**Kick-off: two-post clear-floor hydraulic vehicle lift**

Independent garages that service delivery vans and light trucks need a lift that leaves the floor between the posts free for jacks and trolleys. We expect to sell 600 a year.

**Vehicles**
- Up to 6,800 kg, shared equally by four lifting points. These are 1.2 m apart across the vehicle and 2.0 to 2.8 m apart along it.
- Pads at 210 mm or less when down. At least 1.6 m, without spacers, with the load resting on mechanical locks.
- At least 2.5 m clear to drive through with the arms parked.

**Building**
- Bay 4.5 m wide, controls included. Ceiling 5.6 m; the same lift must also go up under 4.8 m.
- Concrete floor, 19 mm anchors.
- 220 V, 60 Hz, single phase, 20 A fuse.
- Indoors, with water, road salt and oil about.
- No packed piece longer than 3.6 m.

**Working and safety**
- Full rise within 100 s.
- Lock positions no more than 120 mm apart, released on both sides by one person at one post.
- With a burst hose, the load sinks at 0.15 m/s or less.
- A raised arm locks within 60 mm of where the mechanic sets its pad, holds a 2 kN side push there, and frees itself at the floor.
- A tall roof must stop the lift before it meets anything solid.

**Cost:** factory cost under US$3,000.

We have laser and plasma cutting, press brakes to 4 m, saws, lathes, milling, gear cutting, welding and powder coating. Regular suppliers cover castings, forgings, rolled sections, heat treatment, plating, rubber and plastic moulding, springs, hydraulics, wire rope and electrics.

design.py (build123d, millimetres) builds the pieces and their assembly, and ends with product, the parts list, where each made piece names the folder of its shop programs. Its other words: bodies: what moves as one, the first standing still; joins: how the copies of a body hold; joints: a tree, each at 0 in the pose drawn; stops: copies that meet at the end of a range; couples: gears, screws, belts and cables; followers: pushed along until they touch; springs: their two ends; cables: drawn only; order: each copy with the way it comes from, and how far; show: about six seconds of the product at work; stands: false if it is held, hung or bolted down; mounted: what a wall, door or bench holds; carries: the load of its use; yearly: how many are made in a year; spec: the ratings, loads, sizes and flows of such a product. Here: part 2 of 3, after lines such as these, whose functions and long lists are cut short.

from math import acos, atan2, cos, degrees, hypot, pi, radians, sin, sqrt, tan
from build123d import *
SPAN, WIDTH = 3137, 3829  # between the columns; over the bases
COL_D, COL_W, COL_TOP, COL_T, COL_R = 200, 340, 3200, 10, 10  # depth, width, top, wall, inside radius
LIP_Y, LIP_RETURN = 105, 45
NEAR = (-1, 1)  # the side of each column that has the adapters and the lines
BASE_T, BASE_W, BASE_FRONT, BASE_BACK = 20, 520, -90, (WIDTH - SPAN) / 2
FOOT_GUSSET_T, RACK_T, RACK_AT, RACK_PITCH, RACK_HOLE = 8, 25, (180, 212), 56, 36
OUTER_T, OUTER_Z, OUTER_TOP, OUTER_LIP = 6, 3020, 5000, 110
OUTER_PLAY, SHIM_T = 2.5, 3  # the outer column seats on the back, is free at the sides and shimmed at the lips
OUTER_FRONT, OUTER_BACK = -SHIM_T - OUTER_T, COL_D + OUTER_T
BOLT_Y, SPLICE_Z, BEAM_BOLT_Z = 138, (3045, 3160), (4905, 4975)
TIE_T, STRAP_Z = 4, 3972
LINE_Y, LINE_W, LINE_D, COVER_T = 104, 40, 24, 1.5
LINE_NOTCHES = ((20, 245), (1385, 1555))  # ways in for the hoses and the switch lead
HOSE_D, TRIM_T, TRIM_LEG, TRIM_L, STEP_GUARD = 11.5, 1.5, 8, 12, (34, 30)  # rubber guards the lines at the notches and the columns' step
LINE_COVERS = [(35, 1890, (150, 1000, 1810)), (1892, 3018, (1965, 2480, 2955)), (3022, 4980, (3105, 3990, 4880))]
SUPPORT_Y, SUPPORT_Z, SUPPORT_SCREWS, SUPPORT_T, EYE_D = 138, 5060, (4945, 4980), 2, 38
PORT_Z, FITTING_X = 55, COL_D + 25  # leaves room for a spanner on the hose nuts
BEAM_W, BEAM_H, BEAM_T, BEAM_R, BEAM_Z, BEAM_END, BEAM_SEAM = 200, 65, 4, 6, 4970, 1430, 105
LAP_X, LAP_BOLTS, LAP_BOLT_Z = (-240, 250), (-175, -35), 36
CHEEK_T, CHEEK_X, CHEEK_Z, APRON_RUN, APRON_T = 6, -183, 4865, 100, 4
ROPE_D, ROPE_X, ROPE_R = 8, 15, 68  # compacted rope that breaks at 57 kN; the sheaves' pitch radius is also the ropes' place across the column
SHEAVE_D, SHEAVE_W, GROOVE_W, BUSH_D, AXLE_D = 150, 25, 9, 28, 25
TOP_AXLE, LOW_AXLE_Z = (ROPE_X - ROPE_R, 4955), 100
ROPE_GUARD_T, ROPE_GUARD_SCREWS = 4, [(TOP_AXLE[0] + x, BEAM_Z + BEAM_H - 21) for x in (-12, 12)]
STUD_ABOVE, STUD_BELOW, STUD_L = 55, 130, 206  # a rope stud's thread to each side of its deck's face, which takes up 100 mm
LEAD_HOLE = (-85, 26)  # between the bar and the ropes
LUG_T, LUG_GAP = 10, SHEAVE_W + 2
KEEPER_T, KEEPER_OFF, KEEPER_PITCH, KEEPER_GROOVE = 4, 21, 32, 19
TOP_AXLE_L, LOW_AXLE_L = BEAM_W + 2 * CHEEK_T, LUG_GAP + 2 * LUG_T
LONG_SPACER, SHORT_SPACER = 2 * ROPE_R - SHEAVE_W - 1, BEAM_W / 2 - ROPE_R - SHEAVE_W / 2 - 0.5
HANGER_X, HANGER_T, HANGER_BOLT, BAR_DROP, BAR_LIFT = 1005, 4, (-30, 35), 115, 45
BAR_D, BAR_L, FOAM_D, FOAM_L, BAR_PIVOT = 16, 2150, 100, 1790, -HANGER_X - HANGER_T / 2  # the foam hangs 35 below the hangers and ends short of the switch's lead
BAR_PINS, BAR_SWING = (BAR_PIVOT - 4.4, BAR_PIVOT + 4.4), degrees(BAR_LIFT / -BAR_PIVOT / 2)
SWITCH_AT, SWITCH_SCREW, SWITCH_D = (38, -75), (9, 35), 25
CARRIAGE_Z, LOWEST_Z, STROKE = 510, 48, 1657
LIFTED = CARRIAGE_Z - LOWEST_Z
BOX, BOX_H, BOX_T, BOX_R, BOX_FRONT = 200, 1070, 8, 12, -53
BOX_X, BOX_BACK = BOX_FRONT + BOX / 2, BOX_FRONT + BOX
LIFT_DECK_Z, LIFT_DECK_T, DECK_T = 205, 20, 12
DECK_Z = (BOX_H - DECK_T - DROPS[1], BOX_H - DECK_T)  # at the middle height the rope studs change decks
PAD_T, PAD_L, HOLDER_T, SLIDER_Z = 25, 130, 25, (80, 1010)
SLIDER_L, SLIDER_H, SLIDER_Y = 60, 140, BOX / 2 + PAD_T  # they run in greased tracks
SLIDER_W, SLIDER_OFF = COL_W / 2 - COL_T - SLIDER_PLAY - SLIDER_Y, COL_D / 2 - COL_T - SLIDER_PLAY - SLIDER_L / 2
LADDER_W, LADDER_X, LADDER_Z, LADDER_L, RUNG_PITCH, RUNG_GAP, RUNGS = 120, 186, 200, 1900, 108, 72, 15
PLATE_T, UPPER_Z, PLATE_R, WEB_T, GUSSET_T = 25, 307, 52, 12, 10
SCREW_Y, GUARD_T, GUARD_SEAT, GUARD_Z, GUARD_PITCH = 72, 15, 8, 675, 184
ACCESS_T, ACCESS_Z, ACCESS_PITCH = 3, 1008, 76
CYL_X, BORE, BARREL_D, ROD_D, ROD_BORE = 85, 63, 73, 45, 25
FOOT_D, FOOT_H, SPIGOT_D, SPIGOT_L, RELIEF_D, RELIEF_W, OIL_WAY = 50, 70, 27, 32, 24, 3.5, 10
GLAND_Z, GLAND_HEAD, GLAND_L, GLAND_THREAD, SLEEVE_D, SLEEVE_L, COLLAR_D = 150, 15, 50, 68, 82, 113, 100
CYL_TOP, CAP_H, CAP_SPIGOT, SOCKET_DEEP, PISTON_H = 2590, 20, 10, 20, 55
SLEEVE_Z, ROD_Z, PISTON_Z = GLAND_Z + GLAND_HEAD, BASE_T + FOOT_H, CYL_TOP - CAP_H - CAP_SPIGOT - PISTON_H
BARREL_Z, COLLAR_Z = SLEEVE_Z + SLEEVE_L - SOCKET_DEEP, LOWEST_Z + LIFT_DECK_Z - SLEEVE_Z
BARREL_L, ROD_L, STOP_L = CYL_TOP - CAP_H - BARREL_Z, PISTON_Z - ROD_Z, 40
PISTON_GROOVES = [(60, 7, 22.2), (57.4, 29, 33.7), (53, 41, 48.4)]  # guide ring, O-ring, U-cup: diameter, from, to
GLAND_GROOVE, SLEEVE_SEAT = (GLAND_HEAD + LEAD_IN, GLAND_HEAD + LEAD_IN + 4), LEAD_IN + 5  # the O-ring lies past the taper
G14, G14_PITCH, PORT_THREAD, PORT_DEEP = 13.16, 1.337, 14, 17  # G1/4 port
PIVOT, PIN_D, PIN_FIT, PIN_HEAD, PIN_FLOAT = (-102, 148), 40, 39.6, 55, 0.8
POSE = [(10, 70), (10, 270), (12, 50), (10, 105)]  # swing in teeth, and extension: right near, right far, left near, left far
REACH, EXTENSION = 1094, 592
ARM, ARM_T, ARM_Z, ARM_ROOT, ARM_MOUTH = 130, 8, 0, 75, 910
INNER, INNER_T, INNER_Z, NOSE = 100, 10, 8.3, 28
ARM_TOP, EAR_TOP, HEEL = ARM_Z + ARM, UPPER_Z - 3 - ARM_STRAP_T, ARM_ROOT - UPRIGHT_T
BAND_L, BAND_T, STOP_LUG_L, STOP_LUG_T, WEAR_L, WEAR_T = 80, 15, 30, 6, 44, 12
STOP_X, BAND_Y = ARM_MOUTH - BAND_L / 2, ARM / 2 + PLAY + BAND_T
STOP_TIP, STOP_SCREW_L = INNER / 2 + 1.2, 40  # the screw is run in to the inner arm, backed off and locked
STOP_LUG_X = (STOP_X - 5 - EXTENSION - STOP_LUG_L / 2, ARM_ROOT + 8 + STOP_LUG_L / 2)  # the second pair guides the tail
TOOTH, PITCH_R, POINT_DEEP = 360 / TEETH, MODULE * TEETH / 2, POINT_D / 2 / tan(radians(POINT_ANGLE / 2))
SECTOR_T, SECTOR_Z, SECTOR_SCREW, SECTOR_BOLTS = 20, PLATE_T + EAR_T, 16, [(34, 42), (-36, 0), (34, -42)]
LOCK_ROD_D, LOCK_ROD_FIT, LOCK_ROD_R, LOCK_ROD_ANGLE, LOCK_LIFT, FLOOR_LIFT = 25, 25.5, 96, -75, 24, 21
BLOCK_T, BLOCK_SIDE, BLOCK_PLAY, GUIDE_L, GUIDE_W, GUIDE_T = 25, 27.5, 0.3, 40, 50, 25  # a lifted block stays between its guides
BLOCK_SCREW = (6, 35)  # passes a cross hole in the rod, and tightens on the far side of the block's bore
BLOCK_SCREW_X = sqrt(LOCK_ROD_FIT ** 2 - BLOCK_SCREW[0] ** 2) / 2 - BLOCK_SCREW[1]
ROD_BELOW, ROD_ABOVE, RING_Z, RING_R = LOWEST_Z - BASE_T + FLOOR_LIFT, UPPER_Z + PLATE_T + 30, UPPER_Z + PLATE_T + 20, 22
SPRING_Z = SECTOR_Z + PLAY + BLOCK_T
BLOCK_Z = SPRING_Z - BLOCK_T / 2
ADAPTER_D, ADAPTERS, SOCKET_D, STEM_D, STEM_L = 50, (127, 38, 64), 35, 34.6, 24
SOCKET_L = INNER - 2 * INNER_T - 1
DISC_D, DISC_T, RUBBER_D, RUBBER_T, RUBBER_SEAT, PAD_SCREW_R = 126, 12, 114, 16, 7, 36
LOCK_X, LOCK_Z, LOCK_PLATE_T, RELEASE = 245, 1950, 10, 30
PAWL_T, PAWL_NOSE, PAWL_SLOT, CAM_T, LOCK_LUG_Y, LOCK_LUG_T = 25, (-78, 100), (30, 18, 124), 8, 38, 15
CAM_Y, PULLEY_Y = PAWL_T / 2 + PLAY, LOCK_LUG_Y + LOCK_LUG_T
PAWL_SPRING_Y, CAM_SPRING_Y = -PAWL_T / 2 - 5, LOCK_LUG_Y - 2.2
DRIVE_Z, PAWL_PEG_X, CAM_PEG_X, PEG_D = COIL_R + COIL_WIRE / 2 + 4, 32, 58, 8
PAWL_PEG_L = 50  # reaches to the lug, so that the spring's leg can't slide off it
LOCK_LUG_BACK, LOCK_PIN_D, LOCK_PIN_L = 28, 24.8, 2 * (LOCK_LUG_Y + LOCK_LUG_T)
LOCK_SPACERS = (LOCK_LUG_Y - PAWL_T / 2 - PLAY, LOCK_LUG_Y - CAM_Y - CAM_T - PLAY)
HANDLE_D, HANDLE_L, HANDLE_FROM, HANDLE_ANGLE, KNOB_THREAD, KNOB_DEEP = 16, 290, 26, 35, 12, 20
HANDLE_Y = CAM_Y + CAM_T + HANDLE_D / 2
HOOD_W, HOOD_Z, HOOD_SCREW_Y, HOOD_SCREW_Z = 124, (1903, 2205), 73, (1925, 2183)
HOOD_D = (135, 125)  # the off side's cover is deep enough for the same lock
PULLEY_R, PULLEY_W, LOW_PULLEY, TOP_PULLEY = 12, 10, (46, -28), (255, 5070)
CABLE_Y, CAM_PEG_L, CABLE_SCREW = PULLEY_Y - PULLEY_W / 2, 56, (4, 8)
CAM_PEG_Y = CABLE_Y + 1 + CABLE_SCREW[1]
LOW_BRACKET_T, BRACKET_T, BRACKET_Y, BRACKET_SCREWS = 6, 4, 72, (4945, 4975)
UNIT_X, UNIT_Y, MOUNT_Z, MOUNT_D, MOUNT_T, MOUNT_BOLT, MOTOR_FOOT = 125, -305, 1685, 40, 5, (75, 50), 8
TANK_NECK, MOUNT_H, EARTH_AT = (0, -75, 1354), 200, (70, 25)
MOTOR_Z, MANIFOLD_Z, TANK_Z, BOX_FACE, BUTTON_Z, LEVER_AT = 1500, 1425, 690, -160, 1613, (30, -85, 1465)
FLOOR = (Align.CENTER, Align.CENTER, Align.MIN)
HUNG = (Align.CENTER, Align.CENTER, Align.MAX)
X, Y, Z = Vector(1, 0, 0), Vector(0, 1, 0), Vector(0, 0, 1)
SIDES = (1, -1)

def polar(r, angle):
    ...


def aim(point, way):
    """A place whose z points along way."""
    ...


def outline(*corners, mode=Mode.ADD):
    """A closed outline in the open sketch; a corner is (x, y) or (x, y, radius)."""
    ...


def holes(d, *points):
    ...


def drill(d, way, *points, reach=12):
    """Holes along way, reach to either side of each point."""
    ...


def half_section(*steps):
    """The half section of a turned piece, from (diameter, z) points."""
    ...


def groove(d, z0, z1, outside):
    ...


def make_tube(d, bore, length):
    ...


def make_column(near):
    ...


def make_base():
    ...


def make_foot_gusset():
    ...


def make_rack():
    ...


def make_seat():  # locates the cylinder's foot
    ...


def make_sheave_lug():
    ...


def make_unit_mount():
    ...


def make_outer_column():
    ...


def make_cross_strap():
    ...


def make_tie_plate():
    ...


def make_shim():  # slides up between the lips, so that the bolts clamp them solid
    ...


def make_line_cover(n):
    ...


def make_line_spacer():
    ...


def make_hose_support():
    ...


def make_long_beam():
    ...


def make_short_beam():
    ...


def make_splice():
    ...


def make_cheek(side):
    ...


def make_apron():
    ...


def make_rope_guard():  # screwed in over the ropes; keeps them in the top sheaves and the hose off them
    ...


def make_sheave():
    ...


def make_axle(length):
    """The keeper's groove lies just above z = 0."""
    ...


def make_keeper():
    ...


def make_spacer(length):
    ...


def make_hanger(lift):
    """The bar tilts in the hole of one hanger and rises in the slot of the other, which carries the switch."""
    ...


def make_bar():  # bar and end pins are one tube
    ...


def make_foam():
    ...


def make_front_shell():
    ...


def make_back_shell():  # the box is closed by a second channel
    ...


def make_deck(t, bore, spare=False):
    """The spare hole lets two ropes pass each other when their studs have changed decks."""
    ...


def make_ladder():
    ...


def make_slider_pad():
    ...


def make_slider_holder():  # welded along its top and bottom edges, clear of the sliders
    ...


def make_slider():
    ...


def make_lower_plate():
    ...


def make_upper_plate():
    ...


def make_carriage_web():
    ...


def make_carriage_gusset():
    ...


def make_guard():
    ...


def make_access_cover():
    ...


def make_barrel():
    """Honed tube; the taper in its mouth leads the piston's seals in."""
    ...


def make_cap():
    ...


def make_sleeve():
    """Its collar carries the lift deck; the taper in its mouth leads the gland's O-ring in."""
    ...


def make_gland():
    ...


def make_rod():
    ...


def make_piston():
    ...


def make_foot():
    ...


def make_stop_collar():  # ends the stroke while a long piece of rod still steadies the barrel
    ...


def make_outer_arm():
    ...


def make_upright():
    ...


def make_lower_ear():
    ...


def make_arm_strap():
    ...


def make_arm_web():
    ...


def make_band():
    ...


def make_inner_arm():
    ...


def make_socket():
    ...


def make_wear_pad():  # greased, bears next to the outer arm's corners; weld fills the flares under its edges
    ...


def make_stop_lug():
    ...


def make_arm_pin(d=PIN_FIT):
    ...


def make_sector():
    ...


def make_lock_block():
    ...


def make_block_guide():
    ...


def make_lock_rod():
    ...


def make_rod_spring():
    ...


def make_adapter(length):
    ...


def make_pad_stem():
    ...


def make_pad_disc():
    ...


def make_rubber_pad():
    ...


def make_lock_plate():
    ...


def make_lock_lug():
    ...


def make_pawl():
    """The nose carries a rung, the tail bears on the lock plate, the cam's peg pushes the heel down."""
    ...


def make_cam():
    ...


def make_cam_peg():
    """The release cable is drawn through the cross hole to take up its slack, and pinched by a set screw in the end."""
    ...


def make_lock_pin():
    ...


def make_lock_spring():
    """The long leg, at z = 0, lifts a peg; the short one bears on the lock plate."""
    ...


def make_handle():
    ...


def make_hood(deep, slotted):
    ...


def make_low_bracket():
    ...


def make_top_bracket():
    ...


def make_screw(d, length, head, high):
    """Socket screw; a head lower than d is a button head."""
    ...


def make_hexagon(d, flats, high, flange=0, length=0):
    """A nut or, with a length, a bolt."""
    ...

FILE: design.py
def make_circlip(groove_d, t, lug, width, hole, lug_w, gap):
    inner, across = groove_d / 2, (gap + lug_w) / 2
    with BuildPart() as ring:
        with BuildSketch() as flat:
            with Locations((0, 0.2 * width)):
                Circle(inner + 0.8 * width)
            with Locations((-across, -0.6 * inner), (across, -0.6 * inner)):
                Rectangle(lug_w, inner + lug, align=(Align.CENTER, Align.MAX))
            Circle(inner + lug, mode=Mode.INTERSECT)
            holes(groove_d, (0, 0))
            Rectangle(gap, inner + 2 * lug, align=(Align.CENTER, Align.MAX), mode=Mode.SUBTRACT)
            fillet(flat.vertices(), 0.15 * width)
            holes(hole, *[(s * across, -sqrt((inner + lug - hole) ** 2 - across ** 2)) for s in SIDES])
        extrude(amount=t)
    return ring.part

def make_spring_pin(d, length, wall, taper):
    with BuildPart() as pin:
        Cylinder(d / 2, length, align=HUNG)
        chamfer(pin.edges().filter_by(GeomType.CIRCLE), taper, wall / 2)
        Hole(d / 2 - wall)
        Box(0.12 * d, d, length, align=(Align.CENTER, Align.MAX, Align.MAX), mode=Mode.SUBTRACT)
    return pin.part


def make_bush():
    with BuildPart() as bush:
        with BuildSketch(Plane.XZ):
            end = [(AXLE_D, 0.3), (AXLE_D + 0.6, 0), (BUSH_D - 0.7, 0), (BUSH_D, 1)]
            half_section(*end, *[(d, SHEAVE_W - z) for d, z in reversed(end)])
        revolve(axis=Axis.Z)
        Box(0.3, BUSH_D, SHEAVE_W, align=(Align.CENTER, Align.MAX, Align.MIN), mode=Mode.SUBTRACT)
    return bush.part


def make_ring_lug():
    with BuildPart() as lug:
        with BuildSketch():
            with Locations((4, 0)):
                SlotOverall(17, 9)
            holes(5.3, (0, 0))
        extrude(amount=1)
        with Locations(aim((8, 0, 2.2), X)):
            Cylinder(2.1, 9, align=FLOOR)
    return lug.part


def make_set_screw(d, length):
    with BuildPart() as screw:
        Cylinder(d / 2, length, align=HUNG)
        with BuildSketch():
            RegularPolygon(d / 4, 6, major_radius=False)
        extrude(amount=-0.6 * d, mode=Mode.SUBTRACT)
    return screw.part


def make_ring(bore, cord):
    with BuildPart() as ring:
        Torus((bore + cord) / 2, cord / 2)
    return ring.part


def make_u_cup():  # its lips as they stand free
    with BuildPart() as seal:
        with BuildSketch(Plane.XZ):
            half_section((53.5, 0), (62.5, 0), (64, 5.7), (62.8, 7), (60.5, 7), (58, 3.9), (55.5, 7), (53.2, 7), (52, 5.7))
        revolve(axis=Axis.Z)
    return seal.part


def make_grommet():
    with BuildPart() as grommet:
        with BuildSketch(Plane.XZ):
            bore, rim, top = EYE_D - 6, EYE_D + 7, SUPPORT_T + 2.2
            half_section((bore, -2.2), (rim, -2.2), *groove(EYE_D, 0, SUPPORT_T, rim), (rim, top), (bore, top))
        revolve(axis=Axis.Z)
    return grommet.part


def make_edge_trim():
    """It sits on a sheet's edge at z = 0, its legs down."""
    with BuildPart() as trim:
        with BuildSketch(Plane.YZ):
            y = COVER_T / 2 + TRIM_T
            outline((-y, -TRIM_LEG), (y, -TRIM_LEG), (y, TRIM_T, TRIM_T), (-y, TRIM_T, TRIM_T))
            Rectangle(COVER_T, TRIM_LEG, align=(Align.CENTER, Align.MAX), mode=Mode.SUBTRACT)
        extrude(amount=TRIM_L)
    return trim.part


def make_step_guard():
    """It wraps the outer column's lower edge."""
    wide, high = STEP_GUARD
    with BuildPart() as guard:
        with BuildSketch(Plane.XZ):
            outline((0, 0), (-OUTER_T, 0), (-OUTER_T, -TRIM_T), (TRIM_T, -TRIM_T, TRIM_T), (TRIM_T, high), (0, high))
        extrude(amount=wide / 2, both=True)
    return guard.part


def make_lead_gland():
    with BuildPart() as gland:
        with BuildSketch():
            RegularPolygon(19 / 2, 6, major_radius=False)
        extrude(amount=3.5)
        with BuildSketch(Plane.XZ):
            half_section((8, -8), (16, -8), (16, 0), (15.2, 0), (15.2, 5.5), (21.2, 5.5), (21.2, 19), (15.2, 25), (8, 25))
        revolve(axis=Axis.Z)
    return gland.part


def make_knob(d, thread, deep):
    with BuildPart() as knob:
        with Locations((0, 0, 0.425 * d)):
            Sphere(d / 2)
        split(bisect_by=Plane.XY)
        Cylinder(thread / 2, deep, align=FLOOR, mode=Mode.SUBTRACT)
    return knob.part


def make_pulley():
    with BuildPart() as pulley:
        with BuildSketch(Plane.XZ):
            half_section((6.1, 0), (30, 0), (30, 2), (2 * PULLEY_R - 2, PULLEY_W / 2), (30, 8), (30, PULLEY_W), (6.1, PULLEY_W))
        revolve(axis=Axis.Z)
    return pulley.part


def make_stud():
    """The swaged end of a rope: M16 above z = 0, where the nuts stand, and the sleeve below."""
    with BuildPart() as stud:
        with BuildSketch(Plane.XZ):
            half_section((0, STUD_ABOVE), (16, STUD_ABOVE), (16, -STUD_BELOW), (20, -STUD_BELOW - 2), (20, 6 - STUD_L), (ROPE_D, -STUD_L), (0, -STUD_L))
        revolve(axis=Axis.Z)
    return stud.part


def make_fitting(*branches):
    """A long R1/4 stud along x, set with thread sealant, with hose ends across it."""
    end = FITTING_X - CYL_X - FOOT_D / 2
    with BuildPart() as fitting:
        with Locations(aim((-11, 0, 0), X)):
            Cylinder(G14 / 2, 15, align=FLOOR)
        with BuildSketch(Plane.YZ.offset(4)):
            RegularPolygon(8.5, 6, major_radius=False)
        extrude(amount=end + 4)
        for way in branches:
            with Locations(aim((end, 0, 0), way)):
                Cylinder(7.5, 32, align=FLOOR)
        drill(6, X, ((end - 11) / 2, 0, 0), reach=(end + 11) / 2)
        for way in branches:
            drill(6, way, Vector(end, 0, 0) + way * 16, reach=16)
    return fitting.part


def make_switch():
    with BuildPart() as switch:
        with Locations((0, 0, 15)):
            Box(SWITCH_D, 30, 60, align=(Align.MAX, Align.CENTER, Align.CENTER))
        fillet(switch.edges().filter_by(Axis.X), 3)
        drill(6.2, X, (-SWITCH_D, 0, 0))
        drill(4.3, X, *[(0, s * SWITCH_SCREW[0], SWITCH_SCREW[1]) for s in SIDES], reach=SWITCH_D)
    return switch.part


def make_switch_lever():
    with BuildPart() as lever:
        with Locations(aim((11 - SWITCH_D, 0, 0), -X)):
            Cylinder(3, 23, align=FLOOR)
        with Locations(aim((-7 - SWITCH_D, 0, 0), (0, *polar(1, 213)))):
            Cylinder(2.5, 70, align=FLOOR)
    return lever.part


def make_motor():
    foot = -UNIT_Y - COL_W / 2 - MOUNT_D
    with BuildPart() as motor:
        with BuildSketch(Plane.XZ):  # flange, frame and fan cowl
            outline((0, MOTOR_Z), (86, MOTOR_Z), (86, MOTOR_Z + 25), (78, MOTOR_Z + 25), (78, 1810), (97, 1810), (97, 1900, 10),
                    (75, 1925, 10), (0, 1925))
        revolve(axis=Axis.Z)
        with BuildSketch(Plane.XY.offset(MOTOR_Z + 45)):  # fins
            with PolarLocations(82, 24):
                Rectangle(16, 4)
        extrude(amount=1810 - MOTOR_Z - 45)
        with BuildSketch(Plane.XY.offset(1925)):  # air inlet
            with PolarLocations(42, 12):
                SlotOverall(46, 8)
        extrude(amount=-4, mode=Mode.SUBTRACT)
        with Locations((0, foot, MOUNT_Z)):
            Box(184, MOTOR_FOOT, 146, align=(Align.CENTER, Align.MAX, Align.CENTER))
            Box(90, 30, 146, align=(Align.CENTER, Align.MAX, Align.CENTER))
        with Locations((0, -100, 1680)):  # seat of the switch box
            Box(90, 30, 200, align=(Align.CENTER, Align.MIN, Align.CENTER))
        drill(9, Y, *[(a * MOUNT_BOLT[0], foot, MOUNT_Z + b * MOUNT_BOLT[1]) for a in SIDES for b in SIDES])
    return motor.part


def make_switch_box():
    with BuildPart() as box:
        with BuildSketch(Plane.XZ.offset(100)):
            outline((-100, 1518, 8), (100, 1518, 8), (100, 1708, 8), (71, 1716), (71, 1870, 8), (-71, 1870, 8), (-71, 1716), (-100, 1708, 8))
        extrude(amount=-BOX_FACE - 100)
        fillet(box.edges().group_by(Axis.Y)[0], 3)
        with Locations(aim((0, BOX_FACE, BUTTON_Z), -Y)):
            Cylinder(21, 12, mode=Mode.SUBTRACT)
        drill(8, Y, *[(s * x, BOX_FACE, z) for s in SIDES for x, z in ((88, 1530), (88, 1697), (59, 1858))], reach=3)  # lid screws
    return box.part


def make_button():
    with BuildPart() as button:
        Cylinder(20.8, 14, align=FLOOR)
        fillet(button.edges().group_by(Axis.Z)[-1], 4)
    return button.part


def make_cable_gland():
    with BuildPart() as gland:
        with BuildSketch():
            RegularPolygon(18, 6)
        extrude(amount=14)
        Cylinder(13, 32, align=FLOOR)
    return gland.part


def make_manifold():
    x, y, z = LEVER_AT
    with BuildPart() as manifold:
        with Locations((0, 0, MANIFOLD_Z)):
            Box(140, 140, MOTOR_Z - MANIFOLD_Z, align=FLOOR)
        chamfer(manifold.edges().filter_by(Axis.Z), 15)
        with Locations(aim((-70, -30, z), -X), aim((70, -30, z), X), aim((70, 30, z), X), aim((-25, -70, z), -Y)):  # valves, outlet
            Cylinder(14, 22, align=FLOOR)
            Cylinder(8, 45, align=FLOOR)
        with Locations((x, y + 5, z)):  # lowering valve, forked for its lever
            Box(24, 34, 28)
            Box(8.4, 34, 28, mode=Mode.SUBTRACT)
    return manifold.part


def make_lever():
    with BuildPart() as lever:
        with BuildLine(Plane.YZ):
            path = FilletPolyline((0, 12), (0, -55), (-80, -160), radius=40)
        with BuildSketch(Plane.XY.offset(12)):
            Circle(4)
        sweep(path=path)
    return lever.part

def make_tank():
    with BuildPart() as tank:
        with BuildSketch(Plane.XY.offset(TANK_Z)):
            RectangleRounded(196, 186, 28)
        extrude(amount=690)
        fillet(tank.edges().group_by(Axis.Z)[0], 24)
        chamfer(tank.edges().group_by(Axis.Z)[-1], 16)
        with Locations((0, 0, MANIFOLD_Z)):
            Cylinder(76, 50, align=HUNG)
        with BuildSketch(Plane.XZ.offset(93)):  # stiffening grooves
            with Locations((-58, 1020), (58, 1020)):
                SlotOverall(570, 24, rotation=90)
        extrude(amount=-6, mode=Mode.SUBTRACT)
        with Locations(aim(TANK_NECK, (0, -1, 1))):
            Cylinder(20, 30, align=FLOOR)
    return tank.part


def make_tank_cap():
    with BuildPart() as cap:
        with BuildSketch():
            RegularPolygon(25, 12)
        extrude(amount=14)
    return cap.part


# ================================================================ Places
def side_on(x, y, z):
    """A flat piece upright in the xz plane, its thickness from y toward -y."""
    return Pos(x, y, z) * Rot(90, 0, 0)


def face_on(x, y, z):
    """A flat piece upright in the yz plane, its thickness from x toward +x."""
    return Pos(x, y, z) * Plane.YZ.location


def pair(x, y, z, t):
    """Two upright pieces of thickness t, their inner faces at +y and -y."""
    return side_on(x, y + t, z), side_on(x, -y, z)


def copies(piece, frames, *places):
    """A copy at each place in each frame; a place may be a list with one entry a frame."""
    return [f * (p[k] if isinstance(p, list) else p) * piece for k, f in enumerate(frames) for p in places or [Pos()]]

GUARD_SCREWS = [(s * SCREW_Y, GUARD_Z + i * GUARD_PITCH) for s in SIDES for i in (-1, 0, 1)]
ACCESS_SCREWS = [(s * SCREW_Y, ACCESS_Z + i * ACCESS_PITCH / 2) for s in SIDES for i in SIDES]
PAD_SCREWS = [polar(PAD_SCREW_R, a) for a in (0, 120, 240)]
LOCK_ROD_AT = tuple(a + b for a, b in zip(PIVOT, polar(LOCK_ROD_R, LOCK_ROD_ANGLE)))
GUIDES = [(LOCK_ROD_AT[0] - BLOCK_SIDE - BLOCK_PLAY - GUIDE_L / 2, LOCK_ROD_AT[1] - GUIDE_T / 2), (BOX_FRONT - GUIDE_L / 2, WEB_T / 2)]
HANDS = [s * near for near in NEAR for s in SIDES]  # the side of its carriage that each arm is on

TURNS = [Rot(0, 0, 0), Rot(0, 0, 180)]
COLUMNS = [turn * Pos(SPAN / 2, 0, 0) for turn in TURNS]
CARRIAGES = [c * Pos(0, 0, CARRIAGE_Z) for c in COLUMNS]
RODS = [c * Pos(CYL_X, 0, 0) for c in COLUMNS]
BARRELS = [r * Pos(0, 0, LIFTED) for r in RODS]
LOCKS = [c * Pos(LOCK_X, 0, LOCK_Z) for c in COLUMNS]
TOP_AXLES = [c * side_on(TOP_AXLE[0], 0, TOP_AXLE[1]) for c in COLUMNS]
LOW_AXLES = [c * Pos(ROPE_X, 0, LOW_AXLE_Z) * Rot(0, -90, 0) for c in COLUMNS]
STUDS = [c * p for c in CARRIAGES for p in (Pos(ROPE_X, ROPE_R, DECK_Z[0] + DECK_T), aim((ROPE_X, ROPE_R, DECK_Z[1]), -Z))]
PINS = [CARRIAGES[i // 2] * Pos(PIVOT[0], s * PIVOT[1], 0) for i, s in enumerate(HANDS)]
LOCK_RODS = [CARRIAGES[i // 2] * Pos(LOCK_ROD_AT[0], s * LOCK_ROD_AT[1], 0) for i, s in enumerate(HANDS)]
FLIPS = [Rot(90 - 90 * s, 0, 0) for s in HANDS]
SWINGS = [(teeth + 0.5) * TOOTH - (180 + LOCK_ROD_ANGLE) % TOOTH + TOOTH for teeth, _ in POSE]  # in mesh
ARMS = [pin * Rot(0, 0, 180 - s * swing) for pin, s, swing in zip(PINS, HANDS, SWINGS)]
INNERS = [arm * Pos(out, 0, 0) for arm, (_, out) in zip(ARMS, POSE)]
SOCKETS = [inner * Pos(REACH, 0, INNER_Z + INNER) for inner in INNERS]
PADS = [socket * Pos(0, 0, ADAPTERS[0]) for socket in SOCKETS]
RACKS = [c * Pos(RACK_AT[0], near * RACK_AT[1], BASE_T) for c, near in zip(COLUMNS, NEAR)]
STACKS = [rack * Pos(s * RACK_PITCH / 2, 0, RACK_T) for rack in RACKS for s in SIDES]
LINES = [c * Pos(COL_D, near * LINE_Y, 0) for c, near in zip(COLUMNS, NEAR)]
LINE_SCREWS = [aim((OUTER_T * (z > OUTER_Z), 0, z), X) for *_, screws in LINE_COVERS for z in screws]
TRIMS = [Pos(0.5, s * (LINE_W - COVER_T) / 2, z) * Rot(flip, 0, 0)
         for s, z, flip in ((1, LINE_NOTCHES[0][1], 180), (-1, LINE_NOTCHES[1][0], 0), (-1, LINE_NOTCHES[1][1], 180))]
SUPPORTS = [c * face_on(OUTER_BACK, near * SUPPORT_Y, SUPPORT_Z) for c, near in zip(COLUMNS, NEAR)]
HANGERS = [turn * Pos(HANGER_X, 0, BEAM_Z) for turn in TURNS]
BEAM, BAR = Pos(0, 0, BEAM_Z), Pos(0, 0, BEAM_Z - BAR_DROP) * Rot(0, 90, 0)
UNIT, MOUNT = COLUMNS[0] * Pos(UNIT_X, UNIT_Y, 0), COLUMNS[0] * Pos(UNIT_X, -COL_W / 2 - MOUNT_D, MOUNT_Z)
EARTH = MOUNT * Pos(*EARTH_AT, MOUNT_H / 2)
HANDLE = LOCKS[0] * Pos(0, HANDLE_Y, 0) * Rot(0, 90 - HANDLE_ANGLE, 0) * Pos(0, 0, HANDLE_FROM)
SWITCH = HANGERS[0] * Pos(0, *SWITCH_AT)
PULLEYS = [*[c * side_on(TOP_PULLEY[0], PULLEY_Y, TOP_PULLEY[1]) for c in COLUMNS], LOCKS[1] * side_on(LOW_PULLEY[0], PULLEY_Y, LOW_PULLEY[1])]
SHEAVES = [*[a * Pos(0, 0, s * ROPE_R) for a in TOP_AXLES for s in SIDES], *LOW_AXLES]
KEEPERS = [*[a * Pos(-KEEPER_OFF, 0, TOP_AXLE_L / 2) * Rot(0, 0, 90) for a in TOP_AXLES],
           *[a * Pos(-KEEPER_OFF, 0, LOW_AXLE_L / 2) * Rot(0, 0, 90) for a in LOW_AXLES]]
# Through bolts: the place under the head, and the grip
COLUMN_BOLTS = [(c * aim((x, s * BOLT_Y, z), way), grip) for c in COLUMNS for x, way, grip, heights in (
    (OUTER_FRONT - TIE_T, -X, TIE_T - OUTER_FRONT + COL_T, SPLICE_Z), (OUTER_BACK, X, OUTER_T + COL_T, SPLICE_Z),
    (OUTER_FRONT - CHEEK_T, -X, CHEEK_T + OUTER_T, BEAM_BOLT_Z)) for s in SIDES for z in heights]
SPLICE_BOLTS = [(BEAM * aim((x, y * BEAM_W / 2, abs(y) * LAP_BOLT_Z), Y * y if y else -Z), 2 * BEAM_T) for y in (1, -1, 0) for x in LAP_BOLTS]
HANGER_BOLTS = [(h * aim((HANGER_BOLT[0], s * HANGER_BOLT[1], -HANGER_T), -Z), HANGER_T + BEAM_T) for h in HANGERS for s in SIDES]
UNIT_BOLTS = [(MOUNT * aim((a * MOUNT_BOLT[0], MOUNT_T, b * MOUNT_BOLT[1]), Y), MOUNT_T + MOTOR_FOOT) for a in SIDES for b in SIDES]


def bolts(piece, joints):
    return [place * piece for place, _ in joints]


def nuts(piece, joints):
    return [place * aim((0, 0, -grip), -Z) * piece for place, grip in joints]


if __name__ == "__main__":
    m12_nut = make_hexagon(12, 18, 12, 26)
    m8_bolt, m8_nut = make_hexagon(8, 13, 8.1, 18, 25), make_hexagon(8, 13, 8, 17.9)
    m6 = {length: make_screw(6, length, 10.5, 3.3) for length in (8, 10, 16, 25, 30)}
    long_adapter, lock_spring = make_adapter(ADAPTERS[0]), make_lock_spring()
    apron_slope = Vector(APRON_RUN, CHEEK_Z - BEAM_Z).get_angle(X)
    assembly = Compound(children=[
        COLUMNS[0] * make_column(NEAR[0]),  # Power column-1
        COLUMNS[1] * make_column(NEAR[1]),  # Off column-1
        *copies(make_base(), COLUMNS),  # Base
        *copies(make_foot_gusset(), COLUMNS, *pair(0, COL_W / 2, BASE_T, FOOT_GUSSET_T)),  # Foot gusset
        *copies(make_rack(), RACKS),  # Adapter rack
        *copies(make_seat(), RODS, Pos(0, 0, BASE_T)),  # Cylinder seat
        *copies(make_sheave_lug(), COLUMNS, *[face_on(ROPE_X + x, 0, LOW_AXLE_Z) for x in (-LOW_AXLE_L / 2, LUG_GAP / 2)]),  # Sheave lug
        MOUNT * make_unit_mount(),  # Unit mount-1
        *copies(make_outer_column(), COLUMNS),  # Outer column
        *copies(make_cross_strap(), COLUMNS, face_on(OUTER_FRONT - TIE_T, 0, STRAP_Z)),  # Cross strap
        *copies(make_tie_plate(), COLUMNS, face_on(OUTER_FRONT - TIE_T, 0, sum(SPLICE_Z) / 2)),  # Tie plate
        *copies(make_shim(), COLUMNS, *[face_on(-SHIM_T, s * BOLT_Y, sum(SPLICE_Z) / 2) for s in SIDES]),  # Splice shim
        *bolts(make_hexagon(12, 16, 11.5, 26.6, 40), COLUMN_BOLTS),  # Column bolt
        *nuts(m12_nut, COLUMN_BOLTS),  # Column nut
        *copies(make_line_cover(0), LINES),  # Lower line cover
        *copies(make_line_cover(1), LINES),  # Middle line cover
        *copies(make_line_cover(2), LINES, Pos(OUTER_T, 0, 0)),  # Upper line cover
        *copies(make_edge_trim(), LINES[:1], *TRIMS),  # Edge trim
        *copies(make_step_guard(), LINES, Pos(OUTER_T, 0, OUTER_Z)),  # Step guard
        *copies(make_line_spacer(), LINES, *LINE_SCREWS),  # Line spacer
        *copies(m6[30], LINES, *[p * Pos(0, 0, LINE_D) for p in LINE_SCREWS]),  # Line screw
        *copies(make_hose_support(), SUPPORTS),  # Hose support
        *copies(make_grommet(), SUPPORTS),  # Grommet
        *copies(m6[8], SUPPORTS, *[Pos(0, z - SUPPORT_Z, SUPPORT_T) for z in SUPPORT_SCREWS]),  # Support screw
        BEAM * make_long_beam(),  # Long beam-1
        BEAM * make_short_beam(),  # Short beam-1
        HANGERS[0] * Pos(*LEAD_HOLE, BEAM_T) * make_lead_gland(),  # Lead gland-1
        BEAM * make_splice(),  # Beam splice-1
        *bolts(make_hexagon(12, 16, 11.5, 26.6, 30), SPLICE_BOLTS),  # Splice bolt
        *nuts(m12_nut, SPLICE_BOLTS),  # Splice nut
        *copies(make_cheek(1), COLUMNS),  # Plain cheek
        *copies(make_cheek(-1), COLUMNS),  # Keeper cheek
        *copies(make_apron(), COLUMNS, Pos(CHEEK_X + APRON_RUN / 2, 0, (BEAM_Z + CHEEK_Z) / 2) * Rot(0, apron_slope, 0)),  # Apron
        *copies(make_rope_guard(), COLUMNS),  # Rope guard
        *copies(m6[10], COLUMNS, *[aim((x, s * TOP_AXLE_L / 2, z), Y * s) for x, z in ROPE_GUARD_SCREWS for s in SIDES]),  # Rope guard screw
        *copies(make_sheave(), SHEAVES),  # Sheave
        *copies(make_bush(), SHEAVES, Pos(0, 0, -SHEAVE_W / 2)),  # Bush
        *copies(make_axle(TOP_AXLE_L), TOP_AXLES, Pos(0, 0, TOP_AXLE_L / 2)),  # Top axle
        *copies(make_axle(LOW_AXLE_L), LOW_AXLES, Pos(0, 0, LOW_AXLE_L / 2)),  # Bottom axle
        *copies(make_spacer(LONG_SPACER), TOP_AXLES, Pos(0, 0, -LONG_SPACER / 2)),  # Long spacer
        *copies(make_spacer(SHORT_SPACER), TOP_AXLES, *[aim((0, 0, s * BEAM_W / 2), Z * -s) for s in SIDES]),  # Short spacer
        *copies(make_keeper(), KEEPERS),  # Keeper
        *copies(make_screw(6, 12, 10, 6), KEEPERS, *[Pos(s * KEEPER_PITCH / 2, 0, KEEPER_T) for s in SIDES]),  # Keeper screw
        HANGERS[0] * make_hanger(BAR_LIFT),  # Switch hanger-1
        HANGERS[1] * make_hanger(0),  # Pivot hanger-1
        *bolts(make_hexagon(8, 13, 8.1, 18, 20), HANGER_BOLTS),  # Hanger bolt
        *nuts(m8_nut, HANGER_BOLTS),  # Hanger nut
        BAR * make_bar(),  # Shut-off bar-1
        BAR * Pos(0, 0, -FOAM_L / 2) * make_foam(),  # Foam sleeve-1
        *copies(make_spring_pin(4, 30, 0.8, 0.75), [BAR], *[side_on(0, -15, z) for z in BAR_PINS]),  # Bar pin
        SWITCH * make_switch(),  # Limit switch-1
        SWITCH * make_switch_lever(),  # Switch lever-1
        *copies(make_screw(4, 30, 7, 4), [SWITCH], *[aim((-SWITCH_D, s * SWITCH_SCREW[0], SWITCH_SCREW[1]), -X) for s in SIDES]),  # Switch screw
        *copies(make_front_shell(), CARRIAGES, Pos(BOX_X, 0, 0)),  # Front shell
        *copies(make_back_shell(), CARRIAGES, Pos(BOX_X, 0, 0) * TURNS[1]),  # Back shell
        *copies(make_deck(LIFT_DECK_T, SLEEVE_D + 1), CARRIAGES, Pos(BOX_X, 0, LIFT_DECK_Z)),  # Lift deck
        *copies(make_deck(DECK_T, BARREL_D + 2, True), CARRIAGES, *[Pos(BOX_X, 0, z) for z in DECK_Z]),  # Rope deck
        *copies(make_ladder(), CARRIAGES, Pos(LADDER_X, 0, LADDER_Z)),  # Ladder
        *copies(make_slider_pad(), CARRIAGES, *[p for z in SLIDER_Z for p in pair(LIP_RETURN + 4 + PAD_L / 2, BOX / 2, z, PAD_T)]),  # Slider pad
        *copies(make_slider_holder(), CARRIAGES, *[p for z in SLIDER_Z for p in pair(COL_D / 2, SLIDER_Y, z, HOLDER_T)]),  # Slider holder
        *copies(make_slider(), CARRIAGES, *[Pos(COL_D / 2 + a * SLIDER_OFF, s * (SLIDER_Y + SLIDER_W / 2), z) * Rot(90 - 90 * s, 90 - 90 * a, 0) for z in SLIDER_Z for s in SIDES for a in SIDES]),  # Slider
        *copies(make_lower_plate(), CARRIAGES),  # Lower arm plate
        *copies(make_upper_plate(), CARRIAGES, Pos(0, 0, UPPER_Z)),  # Upper arm plate
        *copies(make_carriage_web(), CARRIAGES, side_on(BOX_FRONT - 85 / 2, WEB_T / 2, (UPPER_Z + PLATE_T) / 2)),  # Carriage web
        *copies(make_carriage_gusset(), CARRIAGES, *pair(0, BOX / 2, UPPER_Z + PLATE_T, GUSSET_T)),  # Carriage gusset
        *copies(make_block_guide(), CARRIAGES, *[p for at in GUIDES for p in pair(*at, PLATE_T, GUIDE_T)]),  # Block guide
        *copies(make_guard(), CARRIAGES, face_on(BOX_FRONT, 0, GUARD_Z) * Rot(0, 180, 0)),  # Door guard
        *copies(m6[16], CARRIAGES, *[aim((BOX_FRONT - GUARD_SEAT, y, z), -X) for y, z in GUARD_SCREWS]),  # Guard screw
        *copies(make_access_cover(), CARRIAGES, face_on(BOX_FRONT - ACCESS_T, 0, ACCESS_Z)),  # Access cover
        *copies(m6[10], CARRIAGES, *[aim((BOX_FRONT - ACCESS_T, y, z), -X) for y, z in ACCESS_SCREWS]),  # Access screw
        *copies(make_stud(), STUDS),  # Rope stud
        *copies(make_tube(30, 17, 3), STUDS),  # Rope washer
        *copies(make_hexagon(16, 24, 14.8), STUDS, Pos(0, 0, 3), aim((0, 0, -DECK_T), -Z)),  # Rope nut
        *copies(make_foot(), RODS, Pos(0, 0, BASE_T)),  # Rod foot
        *copies(make_rod(), RODS, Pos(0, 0, ROD_Z)),  # Piston rod
        *copies(make_stop_collar(), RODS, Pos(0, 0, GLAND_Z + GLAND_L + STROKE)),  # Stop collar
        *copies(make_piston(), RODS, Pos(0, 0, PISTON_Z)),  # Piston
        *copies(make_ring(RELIEF_D, 2.5), RODS, Pos(0, 0, ROD_Z + RELIEF_W / 2), Pos(0, 0, PISTON_Z - RELIEF_W / 2)),  # Rod O-ring
        *copies(make_tube(BORE - 0.1, PISTON_GROOVES[0][0], 15), RODS, Pos(0, 0, PISTON_Z + PISTON_GROOVES[0][1] + 0.1)),  # Guide ring
        *copies(make_ring(57, 3.5), RODS, Pos(0, 0, PISTON_Z + sum(PISTON_GROOVES[1][1:]) / 2)),  # Piston O-ring
        *copies(make_u_cup(), RODS, Pos(0, 0, PISTON_Z + PISTON_GROOVES[2][1] + 0.2)),  # Piston seal
        RODS[0] * Pos(FOOT_D / 2, 0, PORT_Z) * make_fitting(-Y, Z),  # Oil tee-1
        RODS[1] * Pos(FOOT_D / 2, 0, PORT_Z) * make_fitting(Y),  # Oil elbow-1

        *copies(make_barrel(), BARRELS, Pos(0, 0, BARREL_Z)),  # Barrel
        *copies(make_cap(), BARRELS, Pos(0, 0, CYL_TOP - CAP_H)),  # Barrel cap
        *copies(make_sleeve(), BARRELS, Pos(0, 0, SLEEVE_Z)),  # Head sleeve
        *copies(make_gland(), BARRELS, Pos(0, 0, GLAND_Z)),  # Gland
        *copies(make_ring(GLAND_THREAD - 4, 3), BARRELS, Pos(0, 0, GLAND_Z + sum(GLAND_GROOVE) / 2)),  # Gland O-ring
        *copies(make_tube(53, ROD_D, 6), BARRELS, Pos(0, 0, GLAND_Z)),  # Wiper
        *copies(make_tube(16, 10.7, 1.5), BARRELS, Pos(0, 0, CYL_TOP)),  # Bleed seal
        *copies(make_screw(10, 8, 14, 3), BARRELS, Pos(0, 0, CYL_TOP + 1.5)),  # Bleed plug

        *copies(make_outer_arm(), ARMS),  # Outer arm
        *copies(make_upright(), ARMS),  # Upright
        *copies(make_lower_ear(), ARMS, Pos(0, 0, PLATE_T)),  # Lower ear
        *copies(make_arm_strap(), ARMS),  # Arm strap
        *copies(make_arm_web(), ARMS, side_on(ARM_ROOT, WEB_T / 2, ARM_TOP)),  # Arm web
        *copies(make_band(), ARMS, Pos(STOP_X, 0, ARM_Z)),  # Mouth band
        *copies(make_hexagon(10, 16, 5), ARMS, aim((STOP_X, BAND_Y, ARM_Z + ARM / 2), Y)),  # Stop nut
        *copies(make_screw(10, STOP_SCREW_L, 17.5, 5.5), ARMS, aim((STOP_X, STOP_TIP + STOP_SCREW_L, ARM_Z + ARM / 2), Y)),  # Stop screw
        *copies(make_sector(), ARMS, [Pos(0, 0, SECTOR_Z + SECTOR_T / 2) * flip for flip in FLIPS]),  # Sector
        *copies(make_screw(SECTOR_SCREW, 35, 24, 16), ARMS, *[Pos(*p, SECTOR_Z + SECTOR_T) for p in SECTOR_BOLTS]),  # Sector screw
        *copies(make_arm_pin(), PINS),  # Arm pin
        *copies(make_circlip(37.5, 1.75, 6, 4.4, 2.5, 5, 5.6), PINS, Pos(0, 0, -PIN_FLOAT - 1.8)),  # Pin ring
        *copies(make_lock_block(), PINS, [Pos(0, 0, BLOCK_Z) * flip for flip in FLIPS]),  # Lock block
        *copies(make_lock_rod(), LOCK_RODS),  # Lock rod
        *copies(make_set_screw(*BLOCK_SCREW), LOCK_RODS, aim((BLOCK_SCREW_X, 0, BLOCK_Z), -X)),  # Block screw
        *copies(make_rod_spring(), LOCK_RODS, Pos(0, 0, SPRING_Z)),  # Rod spring
        *copies(make_circlip(23.9, 1.2, 4.4, 3, 2, 4, 4.2), LOCK_RODS, Pos(0, 0, -LOCK_LIFT - 1.2), Pos(0, 0, UPPER_Z + PLATE_T)),  # Rod ring
        *copies(make_ring(2 * RING_R - 1.6, 1.6), LOCK_RODS, face_on(0, 0, RING_Z + RING_R - 2)),  # Pull ring
        *copies(make_inner_arm(), INNERS),  # Inner arm
        *copies(make_socket(), SOCKETS, Pos(0, 0, -INNER_T - SOCKET_L)),  # Socket
        *copies(make_wear_pad(), INNERS, Pos(ARM_ROOT + 3 + WEAR_L / 2, 0, INNER_Z + INNER)),  # Wear pad
        *copies(make_stop_lug(), INNERS, *[p for x in STOP_LUG_X for p in pair(x, INNER / 2, ARM_Z + ARM / 2, STOP_LUG_T)]),  # Stop lug
        *copies(long_adapter, SOCKETS + STACKS),  # Long adapter
        *copies(make_adapter(ADAPTERS[1]), STACKS, Pos(0, 0, ADAPTERS[0])),  # Short adapter
        *copies(make_adapter(ADAPTERS[2]), STACKS, Pos(0, 0, sum(ADAPTERS[:2]))),  # Middle adapter
        *copies(make_pad_stem(), PADS, Pos(0, 0, -STEM_L)),  # Pad stem
        *copies(make_pad_disc(), PADS),  # Pad disc
        *copies(make_rubber_pad(), PADS, Pos(0, 0, DISC_T)),  # Rubber pad
        *copies(m6[16], PADS, *[Pos(*p, DISC_T + RUBBER_SEAT) for p in PAD_SCREWS]),  # Pad screw
        *copies(make_lock_plate(), COLUMNS, face_on(COL_D, 0, LOCK_Z)),  # Lock plate
        *copies(make_lock_lug(), LOCKS, *[side_on(0, s * (LOCK_LUG_Y + LOCK_LUG_T / 2), 0) for s in SIDES]),  # Lock lug
        *copies(make_lock_pin(), LOCKS, side_on(0, 0, 0)),  # Lock pin
        *copies(make_set_screw(8, 16), LOCKS, aim((LOCK_PIN_D / 2 + 16, -LOCK_LUG_Y - LOCK_LUG_T / 2, 0), X)),  # Set screw
        *copies(make_pawl(), LOCKS, side_on(0, 0, 0)),  # Pawl
        *copies(make_spring_pin(PEG_D, PAWL_PEG_L, 1.5, 1.8), LOCKS, side_on(PAWL_PEG_X, PAWL_T / 2 - PAWL_PEG_L, DRIVE_Z) * TURNS[1]),  # Pawl peg
        *copies(make_cam(), LOCKS, side_on(0, CAM_Y + CAM_T, 0)),  # Release cam
        *copies(make_cam_peg(), LOCKS, side_on(CAM_PEG_X, CAM_PEG_Y, DRIVE_Z)),  # Cam peg
        *copies(make_set_screw(*CABLE_SCREW), LOCKS, aim((CAM_PEG_X, CAM_PEG_Y, DRIVE_Z), Y)),  # Cable screw
        *copies(make_spacer(LOCK_SPACERS[0]), LOCKS, aim((0, -LOCK_LUG_Y, 0), Y)),  # Pawl spacer
        *copies(make_spacer(LOCK_SPACERS[1]), LOCKS, aim((0, LOCK_LUG_Y, 0), -Y)),  # Cam spacer
        *copies(lock_spring, LOCKS, side_on(0, PAWL_SPRING_Y, 0)),  # Lock spring
        LOCKS[1] * side_on(0, CAM_SPRING_Y, 0) * lock_spring,  # Lock spring-3
        HANDLE * make_handle(),  # Handle-1
        HANDLE * Pos(0, 0, HANDLE_L - KNOB_DEEP) * make_knob(40, KNOB_THREAD, KNOB_DEEP + 2),  # Handle knob-1
        COLUMNS[0] * Pos(COL_D, 0, 0) * make_hood(HOOD_D[0], True),  # Power lock cover-1
        COLUMNS[1] * Pos(COL_D, 0, 0) * make_hood(HOOD_D[1], False),  # Off lock cover-1
        *copies(m6[8], COLUMNS, *[aim((COL_D + COVER_T, s * HOOD_SCREW_Y, z), X) for s in SIDES for z in HOOD_SCREW_Z]),  # Cover screw
        LOCKS[1] * side_on(0, PULLEY_Y + LOW_BRACKET_T, 0) * make_low_bracket(),  # Low pulley bracket-1
        *copies(make_top_bracket(), COLUMNS),  # Top pulley bracket
        *copies(m6[10], COLUMNS, *[aim((OUTER_BACK + BRACKET_T, BRACKET_Y, z), X) for z in BRACKET_SCREWS]),  # Bracket screw
        *copies(make_pulley(), PULLEYS),  # Cable pulley
        *copies(m6[25], PULLEYS[:2], Pos(0, 0, PULLEY_W)),  # Pulley bolt
        *copies(make_hexagon(6, 10, 7), PULLEYS[:2], aim((0, 0, -BRACKET_T), -Z)),  # Pulley nut
        PULLEYS[2] * Pos(0, 0, PULLEY_W) * m6[16],  # Pulley screw-1
        UNIT * make_motor(),  # Motor-1
        UNIT * make_switch_box(),  # Switch box-1
        UNIT * aim((0, BOX_FACE + 2, BUTTON_Z), -Y) * make_button(),  # Up button-1
        *copies(make_cable_gland(), [UNIT], *[aim((s * 71, -130, 1748), X * s) for s in SIDES]),  # Cable gland
        UNIT * make_manifold(),  # Manifold-1
        UNIT * Pos(LEVER_AT) * make_lever(),  # Lowering lever-1
        UNIT * Pos(LEVER_AT) * aim((0, -80, -160), (0, -80, -105)) * Pos(0, 0, -12) * make_knob(40, 8, 12),  # Lever knob-1
        UNIT * make_tank(),  # Tank-1
        UNIT * aim(TANK_NECK, (0, -1, 1)) * Pos(0, 0, 30) * make_tank_cap(),  # Tank cap-1
        EARTH * make_ring_lug(),  # Earth lug-1
        EARTH * Pos(0, 0, 1) * make_screw(5, 8, 9.5, 2.75),  # Earth screw-1
        *bolts(m8_bolt, UNIT_BOLTS),  # Unit bolt
        *nuts(m8_nut, UNIT_BOLTS),  # Unit nut
    ])


# ================================================================ Product
DARK, LIGHT, BLACK, ZINC = "#505050 paint", "#b8b8b8 paint", "#222222 paint", "zinc steel"
S355, S235, DC01, C45, ALLOY = "structural steel S355", "mild steel S235", "steel DC01", "steel C45", "alloy steel 42CrMo4"
MADE = [  # folded S355 is the cold-forming grade; 42CrMo4 comes quenched and tempered
    (S355, DARK, "Power column, Off column, Outer column, Base, Foot gusset, Front shell, Back shell, Lift deck, Rope deck, Ladder, Slider pad, "
                 "Slider holder, Lower arm plate, Upper arm plate, Carriage web, Carriage gusset, Block guide, Lock plate, Lock lug, Barrel, "
                 "Barrel cap, Head sleeve"),
    (S235, DARK, "Adapter rack, Cylinder seat, Sheave lug, Unit mount, Cross strap, Tie plate, Long beam, Short beam, Beam splice, Plain cheek, "
                 "Keeper cheek, Apron, Rope guard, Switch hanger, Pivot hanger, Shut-off bar, Access cover, Low pulley bracket"),
    (S355, LIGHT, "Outer arm, Lower ear, Arm strap, Arm web, Inner arm, Socket, Wear pad, Mouth band, Stop lug"), (S235, LIGHT, "Upright"),
    (DC01, BLACK, "Lower line cover, Middle line cover, Upper line cover, Power lock cover, Off lock cover"),
    (S235, ZINC, "Hose support, Keeper, Long spacer, Short spacer, Pawl spacer, Cam spacer, Pad stem, Pad disc, Top pulley bracket, Line spacer, Splice shim"),
    (S355, ZINC, "Release cam, Cam peg, Handle"), (C45, ZINC, "Sheave, Rod foot, Long adapter, Short adapter, Middle adapter"),
    (ALLOY, ZINC, "Arm pin, Pawl, Sector, Lock block, Lock rod, Lock pin"), (ALLOY, "blackened steel", "Top axle, Bottom axle"),
    (S355, "chrome", "Piston rod, Stop collar"), (C45, "steel", "Piston"),
    ("ductile iron", "blackened steel", "Gland"), ("spring steel", "blackened steel", "Rod spring, Lock spring"),
    ("HDPE", "white plastic", "Slider"),  # UHMW grade
    ("rubber NR", "black rubber", "Rubber pad"), ("rubber NR", "#3a3a3a rubber", "Door guard"), ("foam", "#383838 foam", "Foam sleeve")]
PATCH = " with thread lock patch"  # bought pre-coated to DIN 267-28
SCREWS = {
    "ISO7380 M6x8" + PATCH: "Support screw, Cover screw", "ISO7380 M6x10" + PATCH: "Access screw, Bracket screw, Rope guard screw",
    "ISO7380 M6x16" + PATCH: "Guard screw, Pad screw, Pulley screw", "ISO4026 M8x16" + PATCH: "Set screw", "ISO4026 M6x35" + PATCH: "Block screw",
    "ISO7380 M6x30": "Line screw", "ISO7380 M6x25": "Pulley bolt", "ISO7380 M10x40": "Stop screw", "ISO7380 M5x8": "Earth screw",
    "ISO4762 M6x12": "Keeper screw", "ISO4762 M16x35": "Sector screw", "ISO4762 M4x30": "Switch screw", "ISO4026 M4x8": "Cable screw"}
STANDARD = {
    "ISO7040 M6": "Pulley nut", "ISO4035 M10": "Stop nut", "ISO4032 M16": "Rope nut", "ISO7089 M16": "Rope washer", "GLAND M16": "Lead gland",
    "ORING 24x2.5": "Rod O-ring", "ORING 57x3.5": "Piston O-ring", "ORING 64x3": "Gland O-ring"}
RATED, RELIEF_BAR, MOTOR_W = 66700, 190, 2200  # newtons; the rated load and the sliders' friction take 155 bar and 2.1 kW
POWER_UNIT = f"hydraulic power unit 220 V {MOTOR_W} W with contactor, thermal cut-out, up button and valves"  # 7 l/min; check, relief, lowering
LIMIT_SWITCH = "rod lever limit switch 250 V 10 A, normally closed, opens within 30 degrees, spring return"


def thread(male, d, pitch, start, end, way=Z):
    return {"male": male, "d": d, "pitch": pitch, "from": list(way * start), "to": list(way * end)}


def unit(what, material, finish, grams, *threads):
    return {"bought": what, "material": material, "finish": finish, "grams": grams, **({"threads": list(threads)} if threads else {})}


BOUGHT = {
    "Column bolt": unit("hex flange bolt M12 x 40, class 8.8, zinc plated, DIN 6921", "steel, class 8.8", ZINC, 56.9, thread(True, 12, 1.75, -3.5, -40)),
    "Splice bolt": unit("hex flange bolt M12 x 30, class 8.8, zinc plated, DIN 6921", "steel, class 8.8", ZINC, 49.5, thread(True, 12, 1.75, -3.5, -30)),
    "Column nut, Splice nut": unit("serrated flange nut M12, class 8, zinc plated, DIN 6923", "steel, class 8", ZINC, 22.3, thread(False, 12, 1.75, 0, 12)),
    "Hanger bolt": unit("hex flange bolt M8 x 20, class 8.8, zinc plated, DIN 6921", "steel, class 8.8", ZINC, 17.1, thread(True, 8, 1.25, -2.5, -20)),
    "Unit bolt": unit("hex flange bolt M8 x 25, class 8.8, zinc plated, DIN 6921", "steel, class 8.8", ZINC, 18.7, thread(True, 8, 1.25, -2.5, -25)),
    "Hanger nut, Unit nut": unit("serrated flange nut M8, class 8, zinc plated, DIN 6923", "steel, class 8", ZINC, 7.9, thread(False, 8, 1.25, 0, 8)),
    "Bush": unit("wrapped composite bush 25 x 28 x 25", "mild steel strip with sintered bronze and PTFE lining", "tin-plated steel", 23.4),  # sold oversize
    "Grommet": {**unit("rubber grommet for a 38 mm hole, 38 x 32, 2 mm panel", "rubber", "black rubber", 5.4), "flexible": True},
    "Edge trim": unit(f"push-on edge trim with a steel clip core, for {COVER_T} mm sheet, cut to {TRIM_L}", "rubber EPDM", "black rubber", 0.7),
    "Step guard": unit(f"self-adhesive rubber edge guard, an angle {TRIM_T} thick, cut to {STEP_GUARD[0]}", "rubber EPDM", "black rubber", 2.3),
    "Earth lug": unit("crimp ring lug for 2.5 mm2 wire and an M5 screw", "copper", "tin", 1.2),
    "Bar pin": unit("slotted spring pin ISO 8752 4 x 30, heavy duty, 11.24 kN", "spring steel", "blackened steel", 1.8),
    "Pin ring": unit("shaft circlip DIN 471 40 x 1.75, groove 37.5 x 1.85", "spring steel", "blackened steel", 6),
    "Rod ring": unit("shaft circlip DIN 471 25 x 1.2, groove 23.9 x 1.3", "spring steel", "blackened steel", 1.8),
    "Pull ring": unit("split key ring 46, wire 1.6", "spring steel, nickel plated", "nickel", 2.2),
    "Pawl peg": unit(f"slotted spring pin ISO 8752 8 x {PAWL_PEG_L}, heavy duty, 42.76 kN", "spring steel", "blackened steel", 11.1),
    "Handle knob": unit("ball knob 40 mm, M12, black", "phenolic plastic", "black plastic", 43, thread(False, 12, 1.75, 0, 21)),
    "Cable pulley": unit("cable pulley 30 x 10 with sealed ball bearing (2RS), 6 mm bore", "PA6", "white plastic", 14),
    "Rope stud": unit(f"swaged stud end M16 of an {ROPE_D} mm compacted wire rope, 8xK19, grade 2160", "steel", ZINC, 450, thread(True, 16, 2, -STUD_BELOW, STUD_ABOVE)),
    "Piston seal": unit("piston U-cup 63 x 53 x 7, 400 bar", "TPU", "blue rubber", 5.8),
    "Guide ring": {**unit("split guide strip 15 x 1.5 for a 63 mm bore", "PTFE", "brown plastic", 12), "flexible": True},
    "Wiper": unit("metal-cased rod wiper 45 x 53 x 6", "rubber NBR", "black rubber", 5),
    "Bleed seal": unit("bonded seal M10, 10.7 x 16 x 1.5, nitrile, 400 bar", ZINC, ZINC, 1),
    "Bleed plug": unit("screw plug DIN908 M10x1, steel, hexagon socket 5", S235, ZINC, 7.3, thread(True, 10, 1, -1.5, -8)),
    "Oil tee": unit("long hydraulic tee R1/4, 315 bar", "steel", ZINC, 230, thread(True, G14, G14_PITCH, -11, 3, X)),
    "Oil elbow": unit("long hydraulic elbow R1/4, 315 bar", "steel", ZINC, 200, thread(True, G14, G14_PITCH, -11, 3, X)),
    "Limit switch": unit(LIMIT_SWITCH, "PBT-GF30 V0", "#404040 plastic", 80), "Switch lever": unit(LIMIT_SWITCH, "steel", ZINC, 10),
    "Motor": unit(POWER_UNIT, "aluminium", "#a8a8a8 paint", 15000), "Switch box": unit(POWER_UNIT, "ABS V0", "#cfcfcf plastic", 1500),
    "Up button": unit(POWER_UNIT, "PC", "black plastic", 10), "Cable gland": unit(POWER_UNIT, "PA6", "black plastic", 15),
    "Manifold": unit(POWER_UNIT, "aluminium", "aluminium", 4500), "Lowering lever": unit(POWER_UNIT, "steel", ZINC, 90),
    "Lever knob": unit(POWER_UNIT, "phenolic plastic", "black plastic", 43), "Tank": unit(POWER_UNIT, "HDPE", "#c4c4c4 plastic", 14000),
    "Tank cap": unit(POWER_UNIT, "PP", "black plastic", 15)}

THREADS = {
    "Rod foot": [thread(True, SPIGOT_D, 2, FOOT_H + RELIEF_W, FOOT_H + SPIGOT_L)], "Piston": [thread(True, SPIGOT_D, 2, -RELIEF_W, -SPIGOT_L)],
    "Piston rod": [thread(False, SPIGOT_D, 2, 4, 38), thread(False, SPIGOT_D, 2, ROD_L - 4, ROD_L - 38)],
    "Mouth band": [{**thread(False, 10, 1.5, 0, 0), "from": [0, BAND_Y, ARM / 2], "to": [0, BAND_Y - BAND_T, ARM / 2]}],
    "Cam peg": [thread(False, CABLE_SCREW[0], 0.7, 0, 10)], "Handle": [thread(True, KNOB_THREAD, 1.75, HANDLE_L - KNOB_DEEP + 3, HANDLE_L)],
    "Gland": [thread(True, GLAND_THREAD, 2, GLAND_GROOVE[1], GLAND_L)], "Head sleeve": [thread(False, GLAND_THREAD, 2, SLEEVE_SEAT, 40)]}


def listed(text):
    return text.split(", ")
